Hi, landscapers and small builders keep asking us for something between a wheelbarrow and a proper dumper. I'd like us to make a tracked mini dumper that one person can run alone: it fills itself from a heap, carries the load through the garden and tips it out. Think 500 a year. It has to cost us less than 4,000 euros to build, or the dealers can't sell it.

It should carry 450 kg of wet soil, gravel or rubble, go through a 1 m gate, turn on the spot and climb a 15-degree slope fully loaded. Customers drive it over wet lawns, so keep the average ground pressure under 40 kPa with a driver aboard. People will walk behind it, but on longer runs they want to ride; allow for 90 kg and at least 3 km/h on the level. When it loads itself, 40 kg a bite is the least that's worth having. The load should slide out clear of the machine, and if wet clay sticks the thing mustn't go over on its nose. It travels on a small trailer, so keep it under 450 kg empty.

It'll live in mud and rain and get hosed down. It runs about four hours a day, often nowhere near a socket. Parked full on that same 15-degree slope with the power off, it has to stay put. And a mechanic must be able to work under the raised body safely, even if something lets go.

## Design

**A metre of gate and 450 kg of soil**

I design for 500 kg of payload and a 100 kg rider, a tenth above what is asked. Gravel at 1,700 kg/m³ makes 450 kg into 0.265 m³, and that volume settles the layout. An engine beside the load takes about 420 mm of the gate's metre. The body could then be 580 mm wide at most, and with a side outline of 0.39 m² it would hold 0.23 m³. So the engine goes behind the load and the control console, and the hopper is 715 mm wide over its walls. Filled to its rim it holds 0.39 × 0.709 = 0.28 m³.

Four hours at half of 6.6 kW is about 13 kWh. At some 250 euros a kWh, a battery alone would take 3,300 of the 4,000 euros. I choose a 6.6 kW petrol engine.

Tipping and self-loading both want strong, slow, straight pushes, so there will be oil on board anyway. A gearbox with steering clutches would turn the machine about a stopped track, not on the spot, and would come on top of the oil circuit. Two 160 cm³ orbital motors, one for each track, can run in opposite directions. At 140 bar each gives 357 N·m before losses, or 3.4 kN of pull at the 105 mm working radius of its sprocket.

The pump has two sections, 6.3 and 3.2 cm³. At 3,600 rpm the large one gives 22.7 l/min, which at 140 bar is 5.3 kW of oil and close to all that the engine has. Both sections together drive faster, but at 140 bar they would need 8 kW, so the high range is for easy ground.

**Tracks on a lawn**

The track lies flat from the sprocket to the last roller, 741 mm. A 400 kg machine with 450 kg of load and a 90 kg rider weighs 9.2 kN. On tracks 150 mm wide that is 41 kPa; on 180 mm it is 35 kPa. I take a stock track, 180 × 60 × 39 links, and fit the wheels to it.

The worst case for a roller is a ramp's edge, where one axle carries everything: 1,000 kg, or 4.9 kN a side. The journal's shoulder is 36 mm from the middle of the wheel, so a 20 mm seat sees 177 N·m and 225 MPa. The journals are therefore S355, welded into a 38 × 5 tube. Notch, end-bolt preload and fatigue at that shoulder are still to be worked out; if S355 falls short, the seat and its bearings must grow. Mud kills such bearings, so each has a shaft seal outside its own. The idlers slide on one common axle against two springs, which give 6 mm when a stone gets into a track.

For parking, a sprung pin enters between two teeth of each sprocket. On 15 degrees 900 kg, with the machine at its 450 kg limit, pulls with 2.3 kN. One pin may catch first, so each is sized for all of it. A lever and two cables draw them back.

**Tipping ahead of the tracks**

The hopper tips forward, away from the operator. With its pivot above the last roller a stuck load would do least harm, but the lip would end level with the front of the tracks and bury them. I put the pivot 231 mm further forward. At full tip the lip is then about 230 mm ahead of the tracks, and I pay for that in stability.

One 60 mm cylinder under the floor does the lifting. Load, hopper and shovel make 2,500 N·m about the pivot. The cylinder's lever is 100 mm when lowered, so it needs 25 kN, or 89 bar; the relief valve opens at 140. Two smaller cylinders at the sides would stand where the shovel's cylinders belong. The 131 mm of stroke used gives 82 degrees of tip, and the sloping front wall then falls at 42 degrees.

The hopper is 3 mm S235 on two beams, a channel spine and box-section ribs. Its shell and sides weigh about 47 kg. In 4.76 mm plate they would weigh 27 kg more, nearly all of the 30 kg that I have left.

For work underneath, a 12.7 mm steel prop stands between the left rail and a peg on the hopper, at 70 degrees of tip. It holds 15 kN, which is what the cylinder's full pull at relief pressure puts on it, so neither a burst hose nor a wrong lever brings the hopper down.

**A shovel that goes overhead**

A front bucket that lifts and then tilts needs a second set of cylinders. I bolt a shovel to two links on the hopper's sides and swing it 91 degrees, from the ground to above the hopper. The swing itself turns the shovel: its rear floor ends up as a 45-degree chute. It is 801 mm wide at the lip, wider than the tracks, and 672 mm at the rear, so it empties inside the hopper's walls. Two 40 mm cylinders give 17.6 kN each on a 62 mm lever at the ground. That is 2.2 kN·m, against a 500 N shovelful at about 1 m.

The rider stands on a platform that folds up behind the engine. At 100 kg he puts 250 N·m on its hinge, and the 7.94 mm tray frame takes this to the chassis.

**Making five hundred**

At this volume and cost I want no press tools. Chassis plates, brackets, links and guards are laser-cut from six stock thicknesses, and many are folded; this asks for one inside radius per thickness and for holes clear of the bends. Rails, rims and axle tubes are sawn from stock sections. Notches and round bosses help the jig to locate the pieces for MIG welding, and the larger weldments are powder coated. The console's hoops are bent tube, all on one 60 mm radius. Rollers, idlers, sprockets and the pump's bell housing repeat enough for sand castings, with draft, and with stock on the faces that are turned. Journals, shafts and bosses come off the lathe. Engine, pump, motors, valves, cylinders, tilt switch, tracks, bearings, hoses and fasteners are bought.

Chassis and tray are welded and coated first. Then come tensioners, motors, sprockets, rollers and idlers; the tracks are levered on with the idler axle slid back. The oil tank goes down between its posts before the rubber pads are screwed in, because the gap between the pads is only the tank's own width. Engine with pump, platform and console follow. Hopper, cylinders and links are pinned on last, and then the hoses and the tilt switch's lead are connected, the circuit filled and bled, and the motion of each lever tried.

**Against the brief**

- Payload: met on volume for gravel and dense wet soil, with 0.28 m³; anything looser than 1,600 kg/m³ must heap above the rim. The structure is sized for 500 kg and still has to be load-tested.
- Gate: met. The widest points are the ends of the shovel's bolts, 843 mm across.
- Ground pressure: met, 36 kPa on average with the machine at 450 kg, against 40.
- Turning on the spot: met on pull. The two tracks give 1.9 kN·m, about 1.5 if a fifth is lost, and scrubbing round fully loaded with the rider, at a friction of 0.7, takes about 1.3.
- 15-degree climb: met on pull, 6.8 kN against 2.3 kN plus rolling drag. Stability on the slope is to be tested.
- Speed: 4.2 km/h from displacement alone, and I expect about 3.7 after leakage. To be tested.
- Rider: met on the level. Ridden empty uphill, I estimate that the machine rears at about 12 degrees, so the operator must walk there. A tilt switch on the platform's side stops the engine at 8 degrees nose up, a third below that estimate. Folded up with the platform it leans the other way, and so lets the engine run for an operator on foot. Its lead, which isn't drawn, earths the ignition; a torn one would go unnoticed, so the handbook has the switch tried on a ramp each month, with nobody aboard. That isn't enough: the circuit must be changed to stop the engine when the lead breaks. That the empty machine, with 100 kg strapped on, keeps its tracks on the ground up to there, even on a sharp start, is to be tested.
- 40 kg bites: the lifting force is there. The shovel holds 17 litres struck, about 29 kg, so the rest must heap. To be tested; if it spills, the scoop must be deeper.
- Load sliding out clear: the lip is ahead of the tracks; wet clay on 42 degrees is to be tested.
- Not going over with a stuck load: missed. With 500 kg stuck, I estimate that the rear lifts from about 55 degrees. An orifice in the cylinder's port keeps the hopper's own movement slow, but the operator must stop and free the load. Before release a support ahead of the tracks but behind the tipped lip, clear of the shovel and down as soon as the hopper starts to rise, must hold the nose with 500 kg stuck at 82 degrees; to be tested with a load fastened in the hopper.
- Under 450 kg: I budget 366 kg, and my sum of the pieces is nearer 400, to which the oil adds about 20. Not yet shown: the heavier figure leaves 30 kg, and the nose support has to fit into them; to be weighed with it in place.
- Mud and hosing: seals, wipers and coatings are in place; to be tested.
- Four hours away from a socket: met on fuel, with a can: 13 kWh take some 7 litres. Whether the oil stays cool enough is to be tested.
- Parking on 15 degrees: met on strength: one pin's push bends its 28 mm sleeve to about 150 MPa at the cheek, even without the gusset, against 235. The machine may roll up to 60 mm until a pin finds a gap, and a loaded pin binds until the drive is nudged. It is a lock, not a brake; whether that roll is allowed is still to be asked of the buyer.
- Work under the hopper: the prop and its peg are strong enough by calculation: 15 kN puts 144 MPa on the peg's neck and 39 on the prop, against 235; the whole path, with the beam that carries the peg, is to be load-tested.
- Cost: not costed; parts and labour must be priced against the 4,000 euros before release. Stock sections, flat laser work, a stock track and the petrol engine serve it.

Only the restrictors limit how fast the shovel rises and the hopper sinks, so wide open both end in a slam: a safe speed at every setting is missed. Before release a fixed one-way orifice in series with each restrictor must cap both speeds; its bore has to be found by trial, and bites will take longer. A full hopper driven down against its restrictor puts up to 194 bar into the tipping cylinder, 89 from the load and 105 from the oil above the piston. A cylinder for 180 bar, like the shovel's, would be 14 short, so this one is rated for 250, as are its restrictor and the hose between them. The model still lacks the nose support, these one-way orifices and a stop circuit that a broken lead trips. Some other weak spots stay open. The small idler bearings carry about 3.4 kN each in reverse at relief pressure, close to their static rating; larger ones must go in unless their life works out. There is no oil cooler: a heat balance has to show whether one must be added. The slotted track guards, the middle roller axle and the valve plate need watching in a vibration test.

design.py (build123d, millimetres) builds the pieces and their assembly, and ends with product, the parts list, where each made piece names the folder of its shop programs. Its other words: bodies: what moves as one, the first standing still; joins: how the copies of a body hold; joints: a tree, each at 0 in the pose drawn; after: joints that move first; loose: taken away before the rest moves; stops: copies that meet at the end of a range; loops: pins that close a linkage; couples: gears, screws, belts and cables; springs: their two ends; cables: drawn only; order: each copy with the way it comes from, and how far; show: about six seconds of the product at work; prop: only held or worked on; digs: goes into the ground; in_place: wound, tied or threaded where it sits; carries: the load of its use; yearly: how many are made in a year; spec: the ratings, loads, sizes and flows of such a product; turn: leaves its place by turning. Part 1 of 4:

FILE: design.py
from math import acos, asin, atan2, cos, degrees, dist, hypot, radians, sin, sqrt, tan

from build123d import *

# Side views are (x, z), x forward from the drive axle. Sizes named _Y are measured outward from the middle.

THIN, SHEET, PLATE, MEDIUM, HEAVY, THICK = 1.52, 3.04, 4.76, 6.35, 7.94, 12.7  # stock thicknesses
BEND = {THIN: 2, SHEET: 4, PLATE: 6, HEAVY: 15}  # inside radius of a bend
CLEAR = {6: 6.6, 8: 9, 10: 11, 12: 13.5}  # clearance holes
PIN, PIN_HOLE = 16, 16.3  # ISO 2341 clevis pins
SPRING_WASHER = {6: (6.1, 11.8, 1.6), 8: (8.1, 14.8, 2), 10: (10.2, 18.1, 2.2)}  # DIN 127 B
M10_RELIEF = (7.7, 3.15)  # diameter and width of the groove behind a thread
SIDES = (-1, 1)  # right, left

# Tracks and wheels: x, z and the radius on which the track runs
TRACK_Y, TRACK_W, BAND, TREAD, TREADS = 282, 180, 19, 11, 56
LINKS, LINK_PITCH, CORD = 39, 60, 5  # the stock track 180 x 60 x 39
SPROCKET, IDLER, ROLLER_R = (0, 130, 100), (882, 156, 70), 72  # 2340 round at the cords
ROLLERS = [(243 + 249 * k, BAND + TREAD + ROLLER_R, ROLLER_R) for k in range(3)]
TEETH, TOOTH_H, WHEEL_W, HUB_D = 11, 15, 20, 64  # 11 pitches of 60 at the cords
ROLLER_W, ROLLER_HUB, ROLLER_MOUTH, ROLLER_GROOVE = 128, 70, 60, 84
AXLE, AXLE_Y, JOURNAL_D, SHANK = (38, 5), 228, 30, (27.8, 50)  # a tube with a journal welded into each end
AXLE_GUSSET = (48, 70)  # reach and height
IDLER_AXLE = (42, 7)  # takes the tracks' pull in reverse
ROLLER_BEARING, IDLER_BEARING = (20, 47, 14, 1), (25, 42, 9, 0.3)  # 6204-2RS and 61905-2RS: bore, outside, width, corner
ROLLER_SPAN, IDLER_SPAN, SHOULDER = 72, 64, 3  # over both bearings of a wheel
SEAL_W, COLLAR = 7, 8  # outside each bearing a DIN 3760 shaft seal keeps the mud out
IDLER_W = IDLER_SPAN + 2 * COLLAR
AXLE_THREAD, DRAW = 30, 0.5  # a shaft ends this far inside what its bolt clamps
AXLE_END = TRACK_Y + ROLLER_SPAN / 2 + COLLAR + SPRING_WASHER[10][2]  # over the washers
SKIRT_Y, SKIRT_TOP, SKIRT_L, SKIRT_SLOTS = 358, 198, 886, (234, 315, 396, 477, 616, 672, 728)
STUD_D, STUD_ENDS = 24, (28, 18)
MOTOR_SHAFT, MOTOR_KEY, HUB_W = 32, (10, 45), 58  # the sprocket's hub takes the whole shaft and its key DIN 6885 10 x 8 x 45
MOTOR_PILOT, MOTOR_BOLTS, MOTOR_FLANGE = 100, 104, 16  # orbital motor
MOTOR_PORTS, MOTOR_FACE = (86, 28), 43  # its ports from the middle, and their faces from its axis
SPRING, SPRING_FREE = (40, 6, 58), 80  # outside, wire and fitted length: 1.5 kN, and the top run sags 9
SPRING_Y, SEAT_D, SEAT_H = 90, 44, 6
IDLER_GIVE, IDLER_BACK = 6, 35  # travel on the springs, which frees less track than a tooth is high, and for changing a track
GUIDE_L, GUIDE_PLAY = 56, 0.9  # pulled by one track, the axle turns 0.9 degrees; its guides would touch at 1.8
SEAT_X = IDLER[0] - IDLER_AXLE[0] / 2 - 2 * SEAT_H - SPRING[2]
BAR_X, BAR, TENSION_BOLT = 726, (16, 50), 100  # the bar takes the two M16 bolts
LOCK_R, LOCK_ANGLE, LOCK_TRAVEL = SPROCKET[2] + 12, -180 / TEETH, 16  # parking pins, between two teeth
SLEEVE_D, SLEEVE, WIPER = 28, (-16, -6, 100), (24, 5)  # inner end, spring seat and outer end, from the cheek
LOCK_HEAD, LOCK_STEM, LOCK_SPRING, LOCK_SPRING_FREE = 18, 12, (17, 1.8, 46), 88  # 90 N drawn back, 55 N home

# Chassis
RAIL, RAIL_X, FRAME_Y = (40, 80, 4), (90, 815), 158  # box sections are width, height, wall
RAIL_Y, RAIL_Z = FRAME_Y - RAIL[0] / 2, ROLLERS[0][1] + AXLE[0] / 2
RAIL_TOP, CHEEK_Y = RAIL_Z + RAIL[1], FRAME_Y + HEAVY
PIVOT, SHAFT_D, SHAFT_L, CLIP_HOLE = (972, 378), 20, 356, 4.5
TIP_FOOT, FORK_W, FRONT_X, NOSE_Z = (910, 293), 89, 945, 224
NOSE_LINE = [(815, NOSE_Z), (948, NOSE_Z), (983, 313), (953, 325)]
NOSE_TUBE_X, JAW_Z, COVER_BOLTS = 920, 105, [(882, s * 124) for s in SIDES]
BELLY_LINE = [(-168, 140), (-72, 55), (124, 55), (152, 98)]
POST_X, POST, PAD_D, PAD_H, PAD_GIVE = 215, (40, 40, 3), 50, 30, 0.5  # the give is measured at the cylinder
POST_CAP_W = 44  # lets the tank down between the posts
PROP_HINGE, PROP_Y, PROP_W, PROP_REST, PROP_TIP = (680, 245), 141, 30, 175, 70  # its angle when stowed, and the hopper's on it
PROP_HOLE = 16.6  # leaves the pin play after cutting and coating
PEG_AT, PEG, PEG_FOOT, PEG_HEAD = (-160, -12), (20, 15), (40, 4.5), (30, 4)  # takes the prop's fork: diameters and lengths
TRAY_X, TRAY_Y, TRAY_Z, DECK_Z, BRACE_W = (-473, -178), 200, (137, 211), 192, 45
ANGLE = (40, 4)  # leg and wall of the engine bearers and tank feet
BRACE_Z = DECK_Z - PLATE - ANGLE[0] - HEAVY  # the front engine bearer stands on the brace
HINGE, FOLD, LATCH_R, LATCH_TRAVEL = (-451, 188), 80, 40, 8
BUSH, BUSH_BORE = (17, 6.3), 12.5
LATCH_THREAD, LATCH_BOSS = 26, (24, 27)  # M16 x 1.5; drawn back, the pin lies 1 mm inside the boss
TILT_AT, TILT_BOLTS = (-110, -28), [(-130, -28), (-90, -28)]  # tilt switch; folded up with the platform it leans nose down, and stays open
STEP_L, STEP_Z, STEP_CORNER, STEP_Y = 400, (-45, -13), 45, TRAY_Y + 0.7 + PLATE / 2

# Engine, pump and oil tank
MOUNT_D, MOUNT_H, MOUNT_STUD = 40, 40, 23  # rubber mounts
ENGINE_SHAFT, ENGINE_KEY, SHAFT_Z, ENGINE_PCD, ENGINE_FOOT = 25, 7, 133, 127, 13
ENGINE = (-200, -60, DECK_Z + MOUNT_H)
FEET = [(x, y) for x in (-145, -45) for y in (-90, 106)]
BEARER_GAUGE = 24  # from a bearer's heel to its holes
BELL_L, BELL_D, BELL_BORE, BELL_FLANGE, BELL_END, BELL_DRAFT = 112, 104, 84, (150, 12), 16, 1.5
ENGINE_PILOT = (110, 3)  # centres the pump on the crankshaft
PUMP_L, PUMP_PILOT, PUMP_SHAFT, PUMP_SCREWS = 126, 32, 12, [(-20, 20), (20, -20)]  # group 1 pump with the two-bolt face
COUPLING_X, COUPLING_L, SET_SCREWS, KEY_HOLE = 22, 68, (12, 56), 11  # its set screws, from the engine's end
PUMP_SECTIONS, PUMP_PORT = (35, 90), 55
MAIN_PORT, PORT_DEPTH = 18, 14  # M18 x 1.5 on the pump's outlets, the valves and the motors
TANK, TANK_AT, TANK_FEET = (480, 226, 222), (390, 0, RAIL_Z + 2), (300, 580)
LID_D, HATCH_D, LID_PCD, LID_BOLTS, BOSS, BOSS_THREAD = 164, 108, 136, 8, (42, 18), 27
GASKET, SQUEEZED = 1.5, 1.2
PUMP_PORTS = [(1, BOSS_THREAD), (-1, MAIN_PORT)]  # side and thread of the pump's inlets and outlets
TANK_PORTS = [(-1, 57, 75), (-1, 0, 45), (-1, 0, 110), (1, 0, 32)]  # end, y, z: two strainers, which draw out over and between the motors, return, drain

# Console, measured from the top of its feet
CONSOLE_Z, HOOP, HOOP_R, HOOP_Y, TOP_Z = 360, (25, 2), 60, 272, 684
REAR_HOOP, FRONT_HOOP = [(-114, -15), (-229, 375), (-229, TOP_Z)], [(125, -15), (125, 362), (-3, TOP_Z)]
FOOT_X, FOOT_Y, FOOT_H = (-142, 150), 330, 54
FOOT_Z, FOOT_BOLTS = -(FOOT_H + PLATE) / 2, (-105, 113)
HOOD_Y, HOOD_Z, HOOD_R = HOOP_Y + HOOP[0] / 2 + 0.5, TOP_Z + PLATE / 2, 64
SIDE_Y = HOOD_Y - PLATE / 2
HOOD_BOLTS = [(-158, 390), (59, 352), (-97, 192), (76, 163)]
TOP_BOLTS = [(x, s * 145) for x in (-190, -45) for s in SIDES]
HANDLE_BOLTS = [(x, s * 23) for x in (-178, -124) for s in SIDES]
VENTS, VENT_X, VENT_SLOPE = [(544, 182), (495, 191), (450, 196), (340, 206), (284, 211)], -160, 10  # height, length
RESTRICTORS, RESTRICTOR_D = [(-59, 377), (18, 361)], 24
LEVER_X, LEVER_Z, VALVE_X, VALVE_Y, SPOOLS, CONTROL_Y = -127, 625, -70, 89, 42, 200
STUB = (14, 22, 105)  # diameter; foot and top, from the rocker's axis
LEVERS_Y = [s * VALVE_Y + k * SPOOLS / 2 for s in SIDES for k in SIDES]
VALVE_BOLTS = [(s * y, LEVER_Z - 45) for s in SIDES for y in (VALVE_Y - 40, VALVE_Y + 40, CONTROL_Y - 36, CONTROL_Y - 17)]
WORK_X, WORK_PORTS, WORK_LEAN, VALVE_PORT = -49, (-50, -90), 40, (35, 40, -117)
VALVE_GUSSET = (48, 173)  # reach and height
THROTTLE_X, SPEED_LEAN = -112, 40
SPEED_AT, SPEED_SWING, SPEED_ARM = (-142, 641), 90, 147  # the ball valve's spindle is close under the slot, so its lever makes the full quarter turn
LEVER_NUT = (13, 4)  # ISO 4035 M8, across flats and height: locks each of these two levers on its spindle
PARK, PARK_ARM, PARK_ANGLE, PARK_SWING, SPACER = (-60, 344), 62, 160, 120, (8.5, 12, 16)
ANCHOR_PIN, ANCHOR_NECK = (8, 16), (5, 8, 6)  # diameter and height; diameter, start and width of its groove
PANEL_BOLTS = [(s * 242, v) for s in SIDES for v in (-85, -255)]
CANISTER_BOLTS, CANISTER_D = [(s * 120, -140) for s in SIDES], 70

# Hopper, measured from its pivot
HOPPER_Y, FLOOR_Z, BACK_X, RIM, RIM_BACK = 357.5, 42, -790, (20, 30, 2), (-931, 692)
RIM_RUNS = ((970, -18), (215, -50))  # length and slope of the long rim and of its nose
BEAM_Y, SPINE_X, TIP_HEAD, PIVOT_TUBE = 125, (-380, 46), (-336, 0), (32, 5)
LIFT_Y, LIFT_FOOT, LINK_PIVOT, BRACKET_GAP = 312, (-707, -1), (-353, -6), 62.5
TIP_RAM, LIFT_RAM = (60, 30, 135, 72), (40, 20, 85, 60)  # bore, rod, stroke, width of the eyes
PORT_D, RAM_PORT_DEPTH = 14, 11  # the cylinders' M14 x 1.5 ports
ELBOWS = {PORT_D: (19, 10, 18, 20), MAIN_PORT: (22, 12, 22, 24), BOSS_THREAD: (32, 13, 30, 33)}  # across flats, stud, rise and reach
TIP_AIMS, LIFT_AIMS = (-70, 125), (0, 11)  # how far the elbows on the cylinders are turned
HOSE_BEND, CABLE_BEND = 5, 10  # radius of a bend, in diameters
# Hopper and links swing on PTFE-lined bushes (ISO 3547) that can be renewed. These slip long before bare steel does, so the pins keep still in the ears
PIVOT_BUSH, LINK_BUSH, LINK_BOSS_D = (SHAFT_D, 23, 20), (PIN, 18, 20), 28  # bore, outside, length
PIN_BOSS = (16.27, 32, 18)  # drilled 41/64 inch; they spread the tipping cylinder's thrust, close beside its eyes
PIN_BOSS_Y, TIP_PIN = TIP_RAM[3] / 2 + 0.5, 120

# Links, measured from their pivot, and shovel, measured along its arms
CRANK, BRIDGE, BRIDGE_AT, LINK_HOLE, LINK_ANGLE, BOLT_PITCH = (58, -30), (50, 25), (23, 16), (29, 333), 62.5, 76
ARM_HOLE, ARM_ANGLE = (0, 3), -4  # bolted to the upright links, the shovel's rear floor slopes 45 degrees
ARM_Y, ARM_L, TAPER, FLARE = HOPPER_Y + RIM[0] + 4, 725, 8, 20
LINK_Y, LINK_EAR_Y = ARM_Y + HEAVY + 0.5, BRACKET_GAP / 2 + PLATE + 0.5
SCOOP_LINE, CREASE_END = [(423, 32), (668, -63), (770, -31), (883, 33)], (900, 84)
LIP_W, LIP_SLOPE, LIP_BEVEL, LIP_LAND = 40, -6, 35, 2
TIE, TIE_ALONG = (30, 3), 26  # a tube between the arms, under the floor
GUSSET, GUSSET_Z = (-235, -25), 24  # its ends, from the arm's tip
SHOVEL_ALONG = 468  # where it lies on the rim


# ---- Geometry that several pieces share

def polar(length, angle, start=(0, 0)):
    return start[0] + length * cos(radians(angle)), start[1] + length * sin(radians(angle))


def heading(a, b):
    return degrees(atan2(b[1] - a[1], b[0] - a[0]))


def at(point, y=0, angle=0):
    """A place in the side view, raised by an angle."""
    return Pos(point[0], y, point[1]) * Rot(0, -angle, 0)


def outward(point, y, side):
    """A place on one side, its z axis pointing away from the middle."""
    return at(point, side * y) * Rot(-90 * side, 0, 0)


def outline(*corners):
    """A polygon; a corner's third number is its radius."""
    with BuildSketch() as shape:
        Polygon(*[corner[:2] for corner in corners], align=None)
        for corner in corners:
            if len(corner) == 3:
                fillet(shape.vertices().sort_by_distance(corner[:2])[0], corner[2])
    return shape.sketch


def tangent(a, b):
    """The ends of the line that touches two circles (x, y, radius) on their right."""
    normal = heading(a, b) - degrees(acos((a[2] - b[2]) / dist(a[:2], b[:2])))
    return polar(a[2], normal, a), polar(b[2], normal, b)


def belt(*circles):
    """The taut loop round circles that are listed anticlockwise."""
    spans = [tangent(a, b) for a, b in zip(circles, circles[1:] + circles[:1])]
    with BuildLine() as loop:
        for span, following in zip(spans, spans[1:] + spans[:1]):
            run = Line(*span)
            if dist(span[1], following[0]) > 0.01:
                TangentArc(span[1], following[0], tangent=run % 1)
    return Face(loop.wire())


def folded(line, thickness, radius=None):
    """The section of a bent sheet whose middle follows a line."""
    with BuildSketch() as shape:
        with BuildLine():
            FilletPolyline(*line, radius=(radius or BEND[thickness]) + thickness / 2)
        trace(line_width=thickness)
    return shape.sketch


def holes(diameter, *centres):
    with Locations(*[centre[:2] for centre in centres]):
        Circle(diameter / 2, mode=Mode.SUBTRACT)


def turned(profile):
    """A profile of (radius, z) revolved about z."""
    with BuildPart() as piece:
        with BuildSketch(Plane.XZ):
            Polygon(*profile, align=None)
        revolve(axis=Axis.Z)
    return piece.part


def box_tube(size, length):
    """A length of box section (w, h, wall) along z."""
    w, h, wall = size
    with BuildPart() as tube:
        with BuildSketch():
            RectangleRounded(w, h, 1.5 * wall)
            RectangleRounded(w - 2 * wall, h - 2 * wall, wall / 2, mode=Mode.SUBTRACT)
        extrude(amount=length)
    return tube.part


def round_tube(diameter, wall, length):
    with BuildPart() as tube:
        Cylinder(diameter / 2, length)
        Hole(diameter / 2 - wall)
    return tube.part


def make_ring(bore, outside, height):
    with BuildPart() as ring:
        Cylinder(outside / 2, height, align=UP)
        Hole(bore / 2)
    return ring.part


def corner_angle(a, b, opposite):
    """The angle between two sides of a triangle."""
    return degrees(acos((a ** 2 + b ** 2 - opposite ** 2) / (2 * a * b)))


def world(point, tip=0):
    """Where a point of the hopper is, lowered or tipped by an angle."""
    return polar(point[1], 90 - tip, polar(point[0], -tip, PIVOT))


UP = (Align.CENTER, Align.CENTER, Align.MIN)
DOWN = (Align.CENTER, Align.CENTER, Align.MAX)
ALONG_X, ALONG_Y = Plane.YZ.location, Rot(-90, 0, 0)  # lay a piece's z axis along x or y
FLIP = Rot(180, 0, 0)
HANGING = Rot(0, 0, 90) * FLIP  # lays its y axis along x, and its z axis downward

LOCK = polar(LOCK_R, LOCK_ANGLE, SPROCKET)
MOTOR_HOLES = [(SPROCKET[0] + i * MOTOR_BOLTS / 2, SPROCKET[1] + k * MOTOR_BOLTS / 2) for i in SIDES for k in SIDES]
POST_TOP = PIVOT[1] + FLOOR_Z - RIM[0] - PAD_H - THICK
NOSE_TUBE = (NOSE_TUBE_X, NOSE_Z + (PLATE + POST[1]) / 2)
CROSS_BEAM = (SPINE_X[0] - POST[0] / 2, FLOOR_Z - POST[1] / 2)
RIM_KNEE = polar(*RIM_RUNS[0], RIM_BACK)
RIM_END = polar(*RIM_RUNS[1], RIM_KNEE)
RIM_MITRE = (RIM_RUNS[0][1] - RIM_RUNS[1][1]) / 2
HOPPER_LINE = [polar(30, RIM_RUNS[0][1], RIM_BACK), (BACK_X, 442), (BACK_X, FLOOR_Z + SHEET / 2), (-122, FLOOR_Z + SHEET / 2),
               polar(RIM_RUNS[1][0] - RIM[0] - SHEET / 2, RIM_RUNS[1][1], RIM_KNEE)]
STEP_LINE = [(x, s * y) for s in SIDES for x, y in [(58, STEP_Y), (STEP_CORNER - STEP_L, STEP_Y), (-STEP_L, STEP_Y - STEP_CORNER)][::-s]]
LATCH = polar(LATCH_R, FOLD - 90)
TIP_STROKE = TIP_RAM[2] - 4  # the hopper lands on its pads before the piston bottoms
TIP_CLOSED = dist(TIP_FOOT, world(TIP_HEAD)) + TIP_STROKE - TIP_RAM[2]
TIP_LOW, TIP_HIGH = [corner_angle(dist(PIVOT, TIP_FOOT), hypot(*TIP_HEAD), TIP_CLOSED + TIP_RAM[2] - short) for short in (TIP_STROKE, 0)]
PEG_RAISED, PROP_L = world(PEG_AT, TIP_HIGH - TIP_LOW), dist(PROP_HINGE, world(PEG_AT, PROP_TIP))
CRANK_PIN = (LINK_PIVOT[0] + CRANK[0], LINK_PIVOT[1] + CRANK[1])
LIFT_CLOSED = dist(LIFT_FOOT, CRANK_PIN) - LIFT_RAM[2]
TIE_AT = polar((TIE[0] + SHEET) / 2, heading(*SCOOP_LINE[:2]) - 90, polar(TIE_ALONG, heading(*SCOOP_LINE[:2]), SCOOP_LINE[0]))


def scoop_y(x):
    """Half the shovel's inside width; it narrows toward the hopper."""
    return ARM_Y - SHEET / cos(radians(TAPER)) + (x - ARM_L) * tan(radians(TAPER))


# ---- Chassis, MIG-welded in a jig

def make_rail():
    return box_tube(RAIL, RAIL_X[1] - RAIL_X[0])


def tapped_pad(length, width, thread):
    with BuildPart() as pad:
        with BuildSketch():
            RectangleRounded(length, width, 5)
            holes(thread, (0, 0))
        extrude(amount=THICK)
    return pad.part


def make_tank_pad():
    return tapped_pad(ANGLE[0], 28, 8)  # gives a tank bolt more thread than the rail's wall has


def make_cheek():
    wall, tip = TRAY_X[1] - HEAVY - 1, TRAY_X[1] - HEAVY - BRACE_W
    with BuildPart() as cheek:
        with BuildSketch(Plane.XZ):
            # A corbel reaches under the tray and carries its brace
            add(outline((tip, BRACE_Z), (tip, BRACE_Z - 12, 5), (-120, 90), (-120, TRAY_Z[0]), (wall, TRAY_Z[0]), (wall, BRACE_Z)))
            add(outline((TRAY_X[1], TRAY_Z[0]), (-76, 48, 10), (125, 48, 10), (170, RAIL_Z), (170, RAIL_TOP), (FOOT_X[1], 220, 10),
                        (FOOT_X[1], 400, 10), (FOOT_X[0], 400, 10), (FOOT_X[0], 290, 20), (TRAY_X[1], TRAY_Z[1])))
            holes(MOTOR_PILOT + 0.5, SPROCKET)
            holes(CLEAR[12], *MOTOR_HOLES)
            holes(SLEEVE_D + 0.3, LOCK)
            holes(CLEAR[10], *[(x, CONSOLE_Z + FOOT_Z) for x in FOOT_BOLTS])
        extrude(amount=HEAVY / 2, both=True)
    return cheek.part


def make_ear():
    slot = IDLER_AXLE[0] + 0.6
    with BuildPart() as ear:
        with BuildSketch(Plane.XZ):
            add(belt((650, RAIL_Z, 0), (FRONT_X, RAIL_Z, 0), (FRONT_X, RAIL_TOP, 0), (*PIVOT, 42), (650, RAIL_TOP, 0)))
            add(outline((780, RAIL_Z), (810, JAW_Z, 10), (FRONT_X, JAW_Z, 5), (FRONT_X, RAIL_Z)))  # the jaw under the idler axle
            holes(SHAFT_D + 0.3, PIVOT)
            holes(32, TIP_FOOT)  # lets the cylinder's pin through
            with Locations((IDLER[0] - IDLER_BACK - slot / 2, IDLER[1])):
                SlotOverall(150, slot, align=(Align.MIN, Align.CENTER), mode=Mode.SUBTRACT)
        extrude(amount=HEAVY / 2, both=True)
    return ear.part


def make_nose_plate():
    with BuildPart() as nose:
        with BuildSketch(Plane.XZ):
            add(folded(NOSE_LINE, PLATE))
        extrude(amount=FRAME_Y, both=True)
        with Locations(*[(x, y, NOSE_Z + PLATE) for x, y in COVER_BOLTS]):
            Hole(CLEAR[8] / 2, 2 * PLATE)
    return nose.part


def make_nose_tube():
    # Carries the tipping cylinder's thrust and its twist from the lugs to the ears
    return box_tube(POST, 2 * FRAME_Y)


def tube_notch(centre):
    with Locations(centre):
        Rectangle(POST[0] + 0.3, POST[1] + 0.3, mode=Mode.SUBTRACT)

def make_cylinder_lug():
    with BuildPart() as lug:
        with BuildSketch(Plane.XZ):
            add(belt((830, NOSE_Z, 0), (*NOSE_LINE[1], 0), (*polar(65, heading(*NOSE_LINE[1:3]), NOSE_LINE[1]), 0), (*TIP_FOOT, 28)))
            add(folded(NOSE_LINE, PLATE), mode=Mode.SUBTRACT)
            tube_notch(NOSE_TUBE)
            holes(PIN_BOSS[1] + 0.3, TIP_FOOT)
        extrude(amount=HEAVY / 2, both=True)
    return lug.part


def make_pin_boss():
    return make_ring(*PIN_BOSS)


def make_belly_plate():
    with BuildPart() as belly:
        with BuildSketch(Plane.XZ):
            add(folded(BELLY_LINE, PLATE))
        extrude(amount=FRAME_Y, both=True)
        with Locations(at(BELLY_LINE[1]) * Pos(X=100)):
            with GridLocations(140, 130, 2, 3):
                Hole(10)  # drains
    return belly.part


def make_tension_bar():
    with BuildPart() as bar:
        Box(2 * (FRAME_Y - RAIL[0]), BAR[1], BAR[0])
        with GridLocations(2 * SPRING_Y, 0, 2, 1):
            Hole(8)  # M16
    return bar.part


def make_post():
    return box_tube(POST, POST_TOP - RAIL_TOP)


def make_post_cap():
    return tapped_pad(PAD_D, POST_CAP_W, 10)

def make_prop_lug():
    foot = RAIL_TOP - PROP_HINGE[1]
    with BuildPart() as lug:
        with BuildSketch(Plane.XZ):
            add(belt((-28, foot, 0), (28, foot, 0), (0, 0, 18)))
            holes(PIN_HOLE, (0, 0))
        extrude(amount=MEDIUM / 2, both=True)
    return lug.part


PROP_NOTCH = PEG[0] / 2 + 0.2
PROP_SWING = PROP_REST - heading(PROP_HINGE, PEG_RAISED) + degrees(asin((PROP_NOTCH - PEG[0] / 2) / dist(PROP_HINGE, PEG_RAISED)))


def make_safety_prop():
    """Lies on its heel. Swung up under the fully raised hopper, its long horn falls on the peg; the hopper then sinks into the fork."""
    half, fork, reach = PROP_W / 2, PROP_NOTCH + 11, dist(PROP_HINGE, PEG_RAISED)
    short, long, neck = reach - PEG[0] / 2 - 4, reach + PEG[0] / 2, PROP_L - 50
    with BuildPart() as prop:
        with BuildSketch(Plane.XZ):
            with Locations(Rot(0, 0, PROP_REST)):
                add(outline((0, -half), (neck, -half), (neck + 25, -fork), (short, -fork, 5), (short, 0), (long, 0), (long, fork, 5), (neck + 25, fork), (neck, half), (0, half)))
                with Locations((PROP_L - PROP_NOTCH, 0)):
                    SlotOverall(100, 2 * PROP_NOTCH, align=(Align.MIN, Align.CENTER), mode=Mode.SUBTRACT)
            add(belt((0, 0, 22), (*polar(90, PROP_REST), 0), (-55, RAIL_TOP - PROP_HINGE[1] + 8, 8)))
            holes(PROP_HOLE, (0, 0))
        extrude(amount=THICK / 2, both=True)
    return prop.part


def make_tray_frame():
    rear, front, y = TRAY_X[0] - HINGE[0], TRAY_X[1] - HINGE[0] - HEAVY / 2, TRAY_Y - HEAVY / 2
    low, high = TRAY_Z[0] - HINGE[1], TRAY_Z[1] - HINGE[1]
    with BuildPart() as frame:
        with BuildSketch():
            add(folded([(rear, -y), (front, -y), (front, y), (rear, y)], HEAVY))
        extrude(amount=-low, both=True)
        with BuildSketch(Plane.XZ):
            add(outline((rear, low), (2 * front, low), (2 * front, high), (rear, high, -rear)))
            with Locations(Rot(0, 0, -FOLD)):  # a horn that stops the folded platform short of the engine
                add(outline((0, STEP_Z[1]), (0, 15), (-45, 2, 4), (-45, STEP_Z[1], 4)))
            holes(CLEAR[12], (0, 0))
            holes(10.5, (0, -LATCH_R))  # takes the latch with the platform up
            holes(12, LATCH)  # and down; wider, so that the stops carry the rider
        extrude(amount=TRAY_Y, both=True, mode=Mode.INTERSECT)
    return frame.part


def make_tray_deck():
    rear, front, y = HINGE[0] + 28 - ENGINE[0], TRAY_X[1] - HEAVY - ENGINE[0], TRAY_Y - HEAVY
    with BuildPart() as deck:
        with BuildSketch(Plane.XZ):
            add(folded([(rear, 24), (rear, -PLATE / 2), (front, -PLATE / 2)], PLATE))
        extrude(amount=y, both=True)
        chamfer(deck.edges().filter_by(Axis.Z).group_by(Axis.X)[-1], BEND[HEAVY])
        with Locations(*[(x, ENGINE[1] + across) for x, across in FEET]):
            Hole(CLEAR[8] / 2)
    return deck.part


def make_tray_brace():
    # With the deck and a bearer it boxes the tray's front, and so takes the rider's moment in to the cheeks
    y, r = TRAY_Y - HEAVY, BEND[HEAVY]
    with BuildPart() as brace:
        with BuildSketch():
            add(outline((-BRACE_W, -y), (0, -y, r), (0, y, r), (-BRACE_W, y)))
        extrude(amount=HEAVY)
    return brace.part


def angle_bar(length):
    """A length of angle section along x, its heel on the axis."""
    leg, wall = ANGLE
    with BuildPart() as bar:
        with BuildSketch(Plane.YZ):
            add(outline((0, 0), (leg, 0), (leg, wall), (wall, wall), (wall, leg), (0, leg)))
        extrude(amount=length / 2, both=True)
    return bar.part


BEARER_L, BEARER_HOLES = 2 * (TRAY_Y - HEAVY), [(s * (ENGINE[1] + y), BEARER_GAUGE) for s in SIDES for _, y in FEET[:2]]


def make_engine_bearer():
    # Lies under a row of rubber mounts, takes their studs, and carries the engine to the tray's sides; drilled to fit either way round
    with BuildPart() as bearer:
        add(angle_bar(BEARER_L))
        with Locations(*BEARER_HOLES):
            Hole(CLEAR[8] / 2)
    return bearer.part


def knee(reach, height, thickness):
    """A gusset in the corner between +y and +z."""
    with BuildPart() as gusset:
        with BuildSketch(Plane.YZ):
            add(outline((0, 0), (reach, 0), (reach, 8), (8, height), (0, height)))
        extrude(amount=thickness / 2, both=True)
    return gusset.part


def make_axle_gusset():
    return knee(*AXLE_GUSSET, HEAVY)  # braces an axle's overhang against the chassis


def make_axle_tube():
    return round_tube(*AXLE, 2 * AXLE_Y)


def journal_profile(bearing, span):
    """Seat and shank, each from its own end; z = 0 is the middle of the wheel. The shoulder has a lead-in for the seal."""
    seat, land, shank, end, mouth = bearing[0] / 2, JOURNAL_D / 2, SHANK[0] / 2, span / 2 - DRAW, AXLE_Y - TRACK_Y
    return ([(seat - 1, end), (seat, end - 1), (seat, -span / 2), (land - 1, -span / 2), (land, -span / 2 - 1.5)],
            [(shank - 1, mouth - SHANK[1]), (shank, mouth - SHANK[1] + 1), (shank, mouth), (land, mouth)])


def seat_corner(bearing):
    return 0.8 if bearing[3] >= 1 else 0.2


def journal(bearing, span):
    seat, shank = journal_profile(bearing, span)
    with BuildPart() as pin:
        add(turned([(0, seat[0][1]), *seat, *shank[::-1], (0, shank[0][1])]))
        fillet(pin.edges().filter_by(GeomType.CIRCLE).sort_by_distance((seat[2][0], 0, seat[2][1]))[0], seat_corner(bearing))
        with Locations((0, 0, seat[0][1])):
            Hole(5, AXLE_THREAD)  # M10
    return pin.part


def make_roller_journal():
    return journal(ROLLER_BEARING, ROLLER_SPAN)


def make_front_cover():
    with BuildPart() as cover:
        with BuildSketch(Plane.XZ):
            add(folded([(-16, -SHEET / 2), (FRONT_X - COVER_BOLTS[0][0], -SHEET / 2), (FRONT_X - COVER_BOLTS[0][0], RAIL_Z - NOSE_Z)], SHEET))
        extrude(amount=FRAME_Y - HEAVY - 2, both=True)
        with Locations(*[(0, y) for _, y in COVER_BOLTS]):
            Hole(CLEAR[8] / 2)
    return cover.part


# ---- Running gear

def make_idler_tube():
    return round_tube(*IDLER_AXLE, 2 * AXLE_Y)


def make_idler_journal():
    return journal(IDLER_BEARING, IDLER_SPAN)


def make_axle_guide():
    half, top = GUIDE_L / 2, NOSE_Z - PLATE / 2 - IDLER[1] - 0.6  # slides under the nose plate, so the axle can't turn
    with BuildPart() as guide:
        with BuildSketch(Plane.XZ):
            add(outline((-half, -30, 5), (half, -30, 5), (half, top, 5), (-half, top, 5)))
            holes(IDLER_AXLE[0] + 0.3, (0, 0))
        extrude(amount=HEAVY / 2, both=True)
    return guide.part


SEAT_SPIGOT, SEAT_POCKET = (SPRING[0] / 2 - SPRING[1] - 0.5, SEAT_H + (SPRING[2] - IDLER_GIVE) / 2), (16.5, 5)


def make_spring_seat():
    """The spigots of a pair meet before the spring is solid, and stop the idler axle."""
    r, top = SEAT_SPIGOT
    with BuildPart() as seat:
        add(turned([(0, 0), (SEAT_D / 2, 0), (SEAT_D / 2, SEAT_H), (r, SEAT_H), (r, top - 2), (r - 2, top), (0, top)]))
        Cylinder(SEAT_POCKET[0] / 2, SEAT_POCKET[1], align=UP, mode=Mode.SUBTRACT)  # for the bolt's tip
    return seat.part


def coil(outside, wire, length):
    return make_ring(outside - 2 * wire, outside, length)


def make_track_spring():
    return coil(*SPRING)


def seat_profile(bearing, span):
    """From the outside inward: lead-in, seat of seal and bearing, and shoulder."""
    r, end, floor = (bearing[1] - 0.02) / 2, span / 2 + COLLAR, span / 2 - bearing[2]  # N7, a press fit
    return [(r + 0.5, end), (r, end - 1), (r, floor), (r - SHOULDER, floor)]


ROLLER_BORE = [(ROLLER_MOUTH / 2, ROLLER_W / 2), *seat_profile(ROLLER_BEARING, ROLLER_SPAN)]  # the bearings lie near the middle, to keep the journal short


def hub_bore(profile):
    half = [(0, profile[0][1]), *profile]
    return turned(half + [(r, -z) for r, z in half[::-1]])


def spacer_size(bearing, span):
    # The tube between a wheel's inner rings keeps the end bolt's force off the balls
    return bearing[0] + 1, bearing[0] + 5, span - 2 * bearing[2]


def make_roller_spacer():
    return make_ring(*spacer_size(ROLLER_BEARING, ROLLER_SPAN))


def make_idler_spacer():
    return make_ring(*spacer_size(IDLER_BEARING, IDLER_SPAN))


def spool(radius):
    """The track's guide lugs run between its two treads."""
    end, hub, groove = ROLLER_W / 2, ROLLER_HUB / 2, ROLLER_GROOVE / 2
    half = [(hub, groove - 6), (radius, groove), (radius, end - 6), (hub, end), (0, end)]
    with BuildPart() as body:
        add(turned([(r, -z) for r, z in half[::-1]] + half))
        fillet([edge for edge in body.edges().filter_by(GeomType.CIRCLE) if abs(edge.arc_center.Z) == half[0][1]], 5)
    return body.part


def make_roller():
    with BuildPart() as roller:
        add(spool(ROLLER_R))
        add(hub_bore(ROLLER_BORE), mode=Mode.SUBTRACT)
    return roller.part


def cast_wheel(radius, width):
    """Hub, web and rim, drafted from the middle, with five windows."""
    web, rim, hub = 6, WHEEL_W / 2, HUB_D / 2
    half = [(radius, 0), (radius - 0.5, rim), (radius - 14, rim), (radius - 16, web), (hub + 1.5, web), (hub, width / 2), (0, width / 2)]
    window = (radius - hub) / 2 - 12
    with BuildPart() as wheel:
        add(turned([(r, -z) for r, z in half[:0:-1]] + half))
        fillet([edge for edge in wheel.edges().filter_by(GeomType.CIRCLE) if abs(edge.arc_center.Z) == web], 3)
        with PolarLocations((radius + hub) / 2 - 7, 5):
            Cone(window - 0.5, window, rim, align=UP, mode=Mode.SUBTRACT)
            Cone(window, window - 0.5, rim, align=DOWN, mode=Mode.SUBTRACT)
    return wheel.part


def make_idler():
    with BuildPart() as idler:
        add(cast_wheel(IDLER[2], IDLER_W))
        add(hub_bore(seat_profile(IDLER_BEARING, IDLER_SPAN)), mode=Mode.SUBTRACT)
    return idler.part


KEYWAY = MOTOR_SHAFT / 2 + 3.3  # DIN 6885


def sprocket_blank():
    root, tip = SPROCKET[2] - 4, SPROCKET[2] + TOOTH_H
    with BuildPart() as blank:
        add(cast_wheel(SPROCKET[2], HUB_W))
        with BuildSketch() as teeth:
            with PolarLocations(0, TEETH):
                add(outline((root, -15), (tip, -8, 4), (tip, 8, 4), (root, 15)))
        extrude(teeth.sketch, amount=WHEEL_W / 2, both=True, taper=2)
    return blank.part


def make_sprocket():
    with BuildPart() as sprocket:
        add(sprocket_blank())
        Hole(MOTOR_SHAFT / 2)
        Box(KEYWAY, MOTOR_KEY[0], HUB_W, align=(Align.MIN, Align.CENTER, Align.CENTER), mode=Mode.SUBTRACT)
    return sprocket.part


WASHER_BORE = 10.2  # close on the M10, to centre it


def make_end_washer():
    """Bears on the inner ring only, and the outer seal runs on it."""
    with BuildPart() as washer:
        add(make_ring(WASHER_BORE, JOURNAL_D, COLLAR))
        chamfer(washer.faces().sort_by(Axis.Z)[0].outer_wire().edges(), 1)
    return washer.part


def make_sprocket_washer():
    return make_ring(CLEAR[8], 44, PLATE)


def make_guard_stud():
    """Clamps a roller's bearing and carries the track guard; M10 at both ends."""
    inner, outer, collar = -STUD_ENDS[0], SKIRT_Y - AXLE_END + STUD_ENDS[1], SKIRT_Y - AXLE_END
    with BuildPart() as stud:
        with Locations((0, 0, inner)):
            Cylinder(5, outer - inner, align=UP)
        chamfer(stud.edges().filter_by(GeomType.CIRCLE), 1)
        with BuildSketch():
            RegularPolygon(STUD_D / 2, 6, major_radius=False)
        extrude(amount=collar)
        with Locations((0, 0, -M10_RELIEF[1])):
            add(make_ring(M10_RELIEF[0], STUD_D, M10_RELIEF[1]), mode=Mode.SUBTRACT)
    return stud.part


def make_left_track_guard():
    top = SKIRT_TOP + BEND[SHEET] + SHEET / 2
    with BuildPart() as guard:
        with BuildSketch(Plane.XZ):
            add(belt((0, SKIRT_TOP - 70, 70), (ROLLERS[0][0], 80, 40), (ROLLERS[2][0], 80, 40), (SKIRT_L, SKIRT_TOP - 52, 52)))
            with Locations(*[(x, 180) for x in SKIRT_SLOTS]):
                add(outline((-8, 0, 2), (-48, -116, 2), (-32, -116, 2), (8, 0, 2)), mode=Mode.SUBTRACT)
            holes(CLEAR[10], ROLLERS[0], ROLLERS[2], (358, 174), (585, 174))
        extrude(amount=SHEET / 2, both=True)
        with BuildSketch(Plane.YZ):
            add(folded([(0, SKIRT_TOP - 10), (0, top), (-20, top)], SHEET))
        extrude(amount=SKIRT_L)
    return guard.part


def make_right_track_guard():
    return mirror(make_left_track_guard(), Plane.XZ)


def make_parking_sleeve():
    start, floor, end = SLEEVE
    with BuildPart() as sleeve:
        with Locations((0, 0, end)):
            Cylinder(SLEEVE_D / 2, end - start, align=DOWN)
            Hole(LOCK_STEM / 2 + 0.25)
            CounterBoreHole(LOCK_HEAD / 2, WIPER[0] / 2, WIPER[1], end - floor)  # packed with grease behind the wiper
    return sleeve.part


def make_sleeve_gusset():
    # Braces a parking sleeve against the cheek, in the line of the teeth's push
    r, reach = SLEEVE_D / 2, SLEEVE[2] - 10
    with BuildPart() as gusset:
        with BuildSketch():
            add(outline((r, 0), (100, 0), (100, 8), (r + 8, reach), (r, reach)))
        extrude(amount=PLATE / 2, both=True)
    return gusset.part


LOCK_PLAY, LOCK_GROOVE = 0.3, (9, 1.3)  # groove for an E-clip DIN 6799 9
LOCK_TAIL, LOCK_CLIP, LOCK_NECK, LOCK_TIP = SLEEVE[0] - LOCK_TRAVEL - 14, SLEEVE[0] - LOCK_TRAVEL, SLEEVE[1] + LOCK_SPRING[2], SLEEVE[2] + 2
LOCK_EYE = (LOCK_TAIL + 7, 3.5)  # for the cable


def make_parking_pin():
    stem, head, groove = LOCK_STEM / 2, (LOCK_HEAD - LOCK_PLAY) / 2, LOCK_CLIP - LOCK_GROOVE[1]
    with BuildPart() as pin:
        add(turned([(0, LOCK_TAIL), (stem, LOCK_TAIL), (stem, groove), (LOCK_GROOVE[0] / 2, groove), (LOCK_GROOVE[0] / 2, LOCK_CLIP), (stem, LOCK_CLIP),
                    (stem, LOCK_NECK), (head, LOCK_NECK), (head, LOCK_TIP - 2), (head - 2, LOCK_TIP), (0, LOCK_TIP)]))
        with Locations(Pos(Z=LOCK_EYE[0]) * ALONG_X):
            Hole(LOCK_EYE[1] / 2)
    return pin.part


ANCHOR_Y, ANCHOR_H = 88, LOCK[1] - BELLY_LINE[1][1] - PLATE / 2


def make_cable_anchor():
    """Takes the M6 adjuster at the end of a parking cable's sheath."""
    with BuildPart() as anchor:
        with BuildSketch():
            add(outline((-10, 0), (10, 0), (10, ANCHOR_H + 10, 6), (-10, ANCHOR_H + 10, 6)))
            holes(6, (0, ANCHOR_H))
        extrude(amount=MEDIUM / 2, both=True)
    return anchor.part


def make_parking_spring():
    return coil(*LOCK_SPRING)


# ---- Platform, drawn let down, about its hinge

def make_platform_frame():
    low, high = STEP_Z
    with BuildPart() as frame:
        with BuildSketch():
            add(folded(STEP_LINE, PLATE))
        extrude(amount=-low, both=True)
        with BuildSketch(Plane.XZ):
            add(outline((-2 * STEP_L, low), (STEP_LINE[0][0], low, 6), (STEP_LINE[0][0], 22, 12), (-45, 22, 20), (-120, high, 20), (-2 * STEP_L, high)))
            holes(BUSH[0] + 0.3, (0, 0))
        extrude(amount=2 * STEP_Y, both=True, mode=Mode.INTERSECT)
        with Locations(outward(LATCH, STEP_Y + PLATE, -1)):
            Hole(LATCH_BOSS[0] / 2 + 0.15, 2 * PLATE)
        with Locations(*[outward(spot, STEP_Y + PLATE, -1) for spot in TILT_BOLTS]):
            Hole(CLEAR[6] / 2, 2 * PLATE)
    return frame.part


def make_latch_boss():
    return make_ring(16, *LATCH_BOSS)


def make_platform_stop():
    # Backs the deck's front edge where it bears on the tray frame, and meets the tray's horn when folded
    front, foot = TRAY_X[0] - HINGE[0] - SHEET, STEP_Z[0] + SHEET
    with BuildPart() as stop:
        with BuildSketch(Plane.XZ):
            add(outline((front, foot, BEND[SHEET] + 1), (front, STEP_Z[1]), (front - 40, STEP_Z[1], 5), (front - 40, foot)))
        extrude(amount=HEAVY / 2, both=True)
    return stop.part


def make_platform_deck():
    """The frame stands round it as a rim for the rider's boots; its turned-up front edge bears on the ends of the tray frame."""
    front, floor, y = TRAY_X[0] - HINGE[0] - SHEET / 2, STEP_Z[0] + SHEET / 2, STEP_Y - PLATE / 2
    with BuildPart() as deck:
        with BuildSketch(Plane.XZ):
            add(folded([(PLATE / 2 - STEP_L, floor), (front, floor), (front, STEP_Z[1])], SHEET))
        extrude(amount=y, both=True)
        chamfer(deck.edges().filter_by(Axis.Z).group_by(Axis.X)[0], STEP_CORNER - 1)
        with Locations((-250, 0)):
            with GridLocations(100, 110, 3, 4):
                Hole(5)  # drains
    return deck.part


def make_platform_bush():
    return make_ring(BUSH_BORE, *BUSH)


# ---- Pump flange and oil tank

def bell_blank():
    flange, t = BELL_FLANGE[0] / 2, BELL_FLANGE[1]
    lean = tan(radians(BELL_DRAFT))
    with BuildPart() as bell:
        add(turned([(0, 0), (flange, 0), (flange - t * lean, t), (BELL_D / 2, t), (BELL_D / 2 - (BELL_L - t) * lean, BELL_L), (0, BELL_L)]))
        fillet(bell.edges().filter_by(GeomType.CIRCLE).group_by(Axis.Z)[1].sort_by(SortBy.RADIUS)[0], 3)
    return bell.part


def bell_hollow():
    depth = BELL_L - BELL_END
    with BuildPart() as hollow:
        Cone(BELL_BORE / 2, BELL_BORE / 2 - depth * tan(radians(BELL_DRAFT)), depth, align=UP)
        fillet(hollow.edges().sort_by(Axis.Z)[-1], 4)
    return hollow.part


def make_pump_flange():
    with BuildPart() as bell:
        add(bell_blank())
        add(bell_hollow(), mode=Mode.SUBTRACT)
        Cylinder(ENGINE_PILOT[0] / 2, ENGINE_PILOT[1], align=UP, mode=Mode.SUBTRACT)
        Hole(PUMP_PILOT / 2)
        with PolarLocations(ENGINE_PCD / 2, 4, 45):
            Hole(CLEAR[8] / 2)
        with Locations(*[(x, y, BELL_L) for x, y in PUMP_SCREWS]):
            Hole(4, BELL_END + 1)  # M8
        with Locations(Pos(Z=COUPLING_X + SET_SCREWS[1]) * ALONG_Y):
            Hole(KEY_HOLE / 2)  # above, for the key of the pump hub's set screw; below, a drain
    return bell.part


def make_tank_half():
    """One side and half of the floor."""
    length, width, height = TANK
    y, z = (width - SHEET) / 2, SHEET / 2
    with BuildPart() as half:
        with BuildSketch(Plane.YZ):
            add(folded([(0, z), (y, z), (y, height)], SHEET))
        extrude(amount=length / 2, both=True)
    return half.part

def make_tank_top():
    length, width, height = TANK
    x, z = length / 2 - SHEET * 1.5, height - SHEET * 1.5
    with BuildPart() as top:
        with BuildSketch(Plane.XZ):
            add(folded([(-x, SHEET), (-x, z), (x, z), (x, SHEET)], SHEET))
        extrude(amount=width / 2 - SHEET, both=True)
        fillet(top.edges().filter_by(Axis.X).group_by(Axis.Z)[0], BEND[SHEET])
        Hole(HATCH_D / 2)
        with Locations(*[Pos(end * x, y, z) * ALONG_X for end, y, z in TANK_PORTS]):
            Cylinder(BOSS_THREAD / 2 + 1, 2 * SHEET, mode=Mode.SUBTRACT)
    return top.part


def lid_ring(bore, bolt_hole, thickness):
    with BuildPart() as ring:
        Cylinder(LID_D / 2, thickness, align=UP)
        Hole(bore / 2)
        with PolarLocations(LID_PCD / 2, LID_BOLTS):
            Hole(bolt_hole / 2)
    return ring.part


def make_tank_ring():
    return lid_ring(HATCH_D, 6, HEAVY)  # M6


def make_tank_gasket():
    return lid_ring(HATCH_D, CLEAR[6], GASKET)


def make_tank_lid():
    return lid_ring(BOSS_THREAD + 2, CLEAR[6], PLATE)


def make_tank_boss():
    return make_ring(BOSS_THREAD, *BOSS)  # M27 x 2


TANK_FOOT_HOLE = RAIL_Y - TANK[1] / 2


def make_tank_foot():
    with BuildPart() as foot:
        add(angle_bar(ANGLE[0]))
        with Locations((0, TANK_FOOT_HOLE)):
            Hole(CLEAR[8] / 2)
    return foot.part


# ---- Console

def hoop_path(leg):
    return [(x, -HOOP_Y, z) for x, z in leg] + [(x, HOOP_Y, z) for x, z in leg[::-1]]


def hoop(leg):
    with BuildPart() as tube:
        with BuildLine() as path:
            FilletPolyline(*hoop_path(leg), radius=HOOP_R)
        with BuildSketch(Plane(path.wire() @ 0, z_dir=path.wire() % 0)):
            Circle(HOOP[0] / 2)
            Circle(HOOP[0] / 2 - HOOP[1], mode=Mode.SUBTRACT)
        sweep()
    return tube.part


def make_rear_hoop():
    return hoop(REAR_HOOP)

def make_front_hoop():
    return hoop(FRONT_HOOP)


def leg_x(leg, z):
    """Where a hoop's leg is at a height."""
    (x0, z0), (x1, z1) = leg[:2] if z < leg[1][1] else leg[1:]
    return x0 + (x1 - x0) * (z - z0) / (z1 - z0)


def make_console_foot():
    rear, front, inner, outer = FOOT_X[0] + PLATE / 2, FOOT_X[1] - PLATE / 2, PLATE / 2, FOOT_Y - CHEEK_Y - PLATE / 2
    with BuildPart() as foot:
        with BuildSketch():
            add(folded([(rear + 55, inner), (rear, inner), (rear, outer), (front, outer), (front, inner), (front - 55, inner)], PLATE))
        extrude(amount=(FOOT_H - PLATE) / 2, both=True)
        with Locations(*[at((x, 0), PLATE) * ALONG_Y for x in FOOT_BOLTS]):
            Hole(CLEAR[10] / 2, PLATE)
    return foot.part


def make_foot_plate():
    width, y = FOOT_Y - CHEEK_Y, HOOP_Y - CHEEK_Y
    with BuildPart() as plate:
        with BuildSketch():
            add(outline(*[(x, v, BEND[PLATE] + PLATE) for x, v in ((FOOT_X[0], 0), (FOOT_X[1], 0), (FOOT_X[1], width), (FOOT_X[0], width))]))
            holes(HOOP[0] + 0.2, (FRONT_HOOP[0][0], y))
            with Locations((leg_x(REAR_HOOP, -PLATE / 2), y)):
                SlotOverall(HOOP[0] + 3, HOOP[0] + 0.2, mode=Mode.SUBTRACT)
        extrude(amount=PLATE / 2, both=True)
    return plate.part


def parking_slot(width):
    with BuildSketch() as slot:
        SlotArc(CenterArc(PARK, PARK_ARM, PARK_ANGLE, -PARK_SWING), width)
    return slot.sketch


def make_console_side():
    chord = sqrt(HOOP[0] ** 2 - (2 * (SIDE_Y - HOOP_Y) - PLATE) ** 2)  # the hoops' width at its inner face
    with BuildPart() as side:
        with BuildSketch(Plane.XZ):
            add(outline((leg_x(REAR_HOOP, 59), 59), (leg_x(FRONT_HOOP, 59), 59), FRONT_HOOP[1], (leg_x(FRONT_HOOP, 395), 395),
                        (leg_x(REAR_HOOP, 452), 452), REAR_HOOP[1]))
            for leg in (REAR_HOOP, FRONT_HOOP):
                add(folded(leg, chord, HOOP_R - chord / 2), mode=Mode.SUBTRACT)
            add(outline((-90, 163, 3), (-74, 110, 3), (61, 113, 3), (61, 140, 3)), mode=Mode.SUBTRACT)
            add(outline((-176, 356, 8), (-158, 272, 8), (70, 232, 8), (70, 312, 8)), mode=Mode.SUBTRACT)
            with Locations(PARK):
                Circle(15)
            add(parking_slot(SPACER[1] + 0.4), mode=Mode.SUBTRACT)
            holes(CLEAR[6], *HOOD_BOLTS)
            holes(RESTRICTOR_D + 0.5, *RESTRICTORS)
            holes(CLEAR[8], PARK)
        extrude(amount=PLATE / 2, both=True)
    return side.part


def lever_slots(extra):
    with Locations(*[(LEVER_X, y) for y in LEVERS_Y]):
        SlotOverall(102 + extra, STUB[0] + 2 + extra, mode=Mode.SUBTRACT)
    with Locations((LEVER_X - 7, -CONTROL_Y), (THROTTLE_X - 12, CONTROL_Y)):
        SlotOverall(116 + extra, 11 + extra, mode=Mode.SUBTRACT)


def make_console_top():
    rear, front, y = REAR_HOOP[2][0] + HOOP[0] / 2, FRONT_HOOP[2][0] - HOOP[0] / 2, HOOP_Y - HOOP_R
    with BuildPart() as top:
        with BuildSketch():
            add(outline((rear, -y), (front, -y), (front, y), (rear, y)))
            lever_slots(1)
            holes(CLEAR[8], *TOP_BOLTS, *HANDLE_BOLTS)
        extrude(amount=PLATE / 2, both=True)
    return top.part


def make_valve_plate():
    y, top, foot = HOOP_Y - HOOP_R - 5, TOP_Z - PLATE / 2, LEVER_Z + VALVE_PORT[2] - 5
    with BuildPart() as plate:
        with BuildSketch(Plane.YZ):
            add(outline((-y, LEVER_Z - 70, 10), (-VALVE_Y - 40, foot, 10), (VALVE_Y + 40, foot, 10), (y, LEVER_Z - 70, 10), (y, top), (-y, top)))
            holes(CLEAR[8], *VALVE_BOLTS)
        extrude(amount=PLATE)
    return plate.part


def make_valve_gusset():
    return knee(*VALVE_GUSSET, PLATE)  # braces the valve plate against the console's top, behind each valve


def make_hood():
    """The top and side guard, rolled over the console."""
    y, z, shoulder = HOOD_Y + THIN / 2, HOOD_Z + THIN / 2, HOOD_Z - HOOD_R - 1
    gap = HOOP[0] / 2 + 2.5
    rear, front, knee = REAR_HOOP[2][0] + gap, FRONT_HOOP[2][0] - gap, FRONT_HOOP[1][0] - gap
    with BuildPart() as hood:
        with BuildSketch(Plane.YZ):
            add(folded([(-y, 0), (-y, z), (y, z), (y, 0)], THIN, HOOD_R))
        extrude(amount=HOOP_Y, both=True)
        with BuildSketch(Plane.XZ):
            add(outline((rear, z + 5), (rear, REAR_HOOP[1][1] + 2, 40), (leg_x(REAR_HOOP, 175) + gap, 175, 2), (knee, 127, 2), (knee, FRONT_HOOP[1][1] - 4, 40),
                        (leg_x(FRONT_HOOP, 595) - gap - 1, 595), (front, shoulder), (front, z + 5)))
            for height, length in VENTS:
                with Locations(polar(length / 2, -VENT_SLOPE, (VENT_X, height))):
                    SlotOverall(length + 6, 15, rotation=-VENT_SLOPE, mode=Mode.SUBTRACT)
            holes(CLEAR[6], *HOOD_BOLTS)
        extrude(amount=2 * HOOP_Y, both=True, mode=Mode.INTERSECT)
        with Locations(*[outward(centre, y + THIN, -1) for centre in RESTRICTORS]):
            Hole(RESTRICTOR_D / 2 + 0.5, 2 * THIN)
        with BuildSketch(Plane.XZ.offset(-y)):
            add(parking_slot(SPACER[1] + 2))
            with Locations(PARK):
                Circle(CLEAR[8] / 2)
        extrude(amount=THIN, both=True, mode=Mode.SUBTRACT)
        with BuildSketch(Plane.XY.offset(z)):
            Rectangle(2 * HOOP_Y, 4 * HOOP_Y)
            lever_slots(0)
            holes(CLEAR[8], *TOP_BOLTS, *HANDLE_BOLTS)
        extrude(amount=TOP_Z, both=True, mode=Mode.INTERSECT)
    return hood.part


def make_guard_tab():
    reach = HOOP_Y - HOOP[0] / 2 - PANEL_BOLTS[-1][0]
    with BuildPart() as tab:
        with BuildSketch():
            add(outline((-12, -14, 5), (reach, -14), (reach, 14), (-12, 14, 5)))
            holes(6, (0, 0))  # M6
        extrude(amount=MEDIUM / 2, both=True)
    return tab.part


def make_end_guard():
    # Closes the console at the front and at the rear
    x = HOOP_Y - HOOP[0] / 2 - 4
    with BuildPart() as guard:
        with BuildSketch():
            add(outline((-x, -280, 5), (x, -280, 5), (x, -17, 45), (-x, -17, 45)))
            with Locations(*[(s * 115, v) for s in SIDES for v in (-70, -195, -240)]):
                SlotOverall(160, 15, mode=Mode.SUBTRACT)
            holes(CLEAR[6], *PANEL_BOLTS, *CANISTER_BOLTS)
        extrude(amount=THIN)
    return guard.part


STUB_THREADS = (14, 20)  # M10 into the valve's rocker, M8 for the lever extension


def make_lever_stub():
    d, foot, top = STUB
    tip = foot - STUB_THREADS[0]
    with BuildPart() as stub:
        add(turned([(0, tip), (4, tip), (5, tip + 1), (5, foot), (d / 2, foot), (d / 2, top - 1), (d / 2 - 1, top), (0, top)]))
        with Locations((0, 0, top)):
            Hole(4, STUB_THREADS[1])
        with Locations((0, 0, foot - M10_RELIEF[1])):
            add(make_ring(M10_RELIEF[0], d, M10_RELIEF[1]), mode=Mode.SUBTRACT)
    return stub.part


PARK_KNOB, PARK_CABLE = polar(PARK_ARM, PARK_ANGLE), polar(14, 100)  # released, the cables lie 10 degrees past centre


def make_parking_lever():
    with BuildPart() as lever:
        with BuildSketch(Plane.XZ):
            add(belt((0, 0, 13), (*PARK_CABLE, 10), (*PARK_KNOB, 10)))
            holes(8.3, (0, 0), PARK_KNOB, PARK_CABLE)
        extrude(amount=PLATE / 2, both=True)
    return lever.part


def make_anchor_pin():
    """The cables' eyes turn in its groove, and so pass over the head of the lever's bolt."""
    (d, top), (neck, start, width) = ANCHOR_PIN, ANCHOR_NECK
    return turned([(0, -PLATE), (d / 2, -PLATE), (d / 2, start), (neck / 2, start), (neck / 2, start + width), (d / 2, start + width), (d / 2, top), (0, top)])


def make_knob_spacer():
    return make_ring(*SPACER)


# ---- Hopper

def make_hopper_shell():
    with BuildPart() as shell:
        with BuildSketch(Plane.XZ):
            add(folded(HOPPER_LINE, SHEET))
        extrude(amount=HOPPER_Y - SHEET, both=True)
    return shell.part
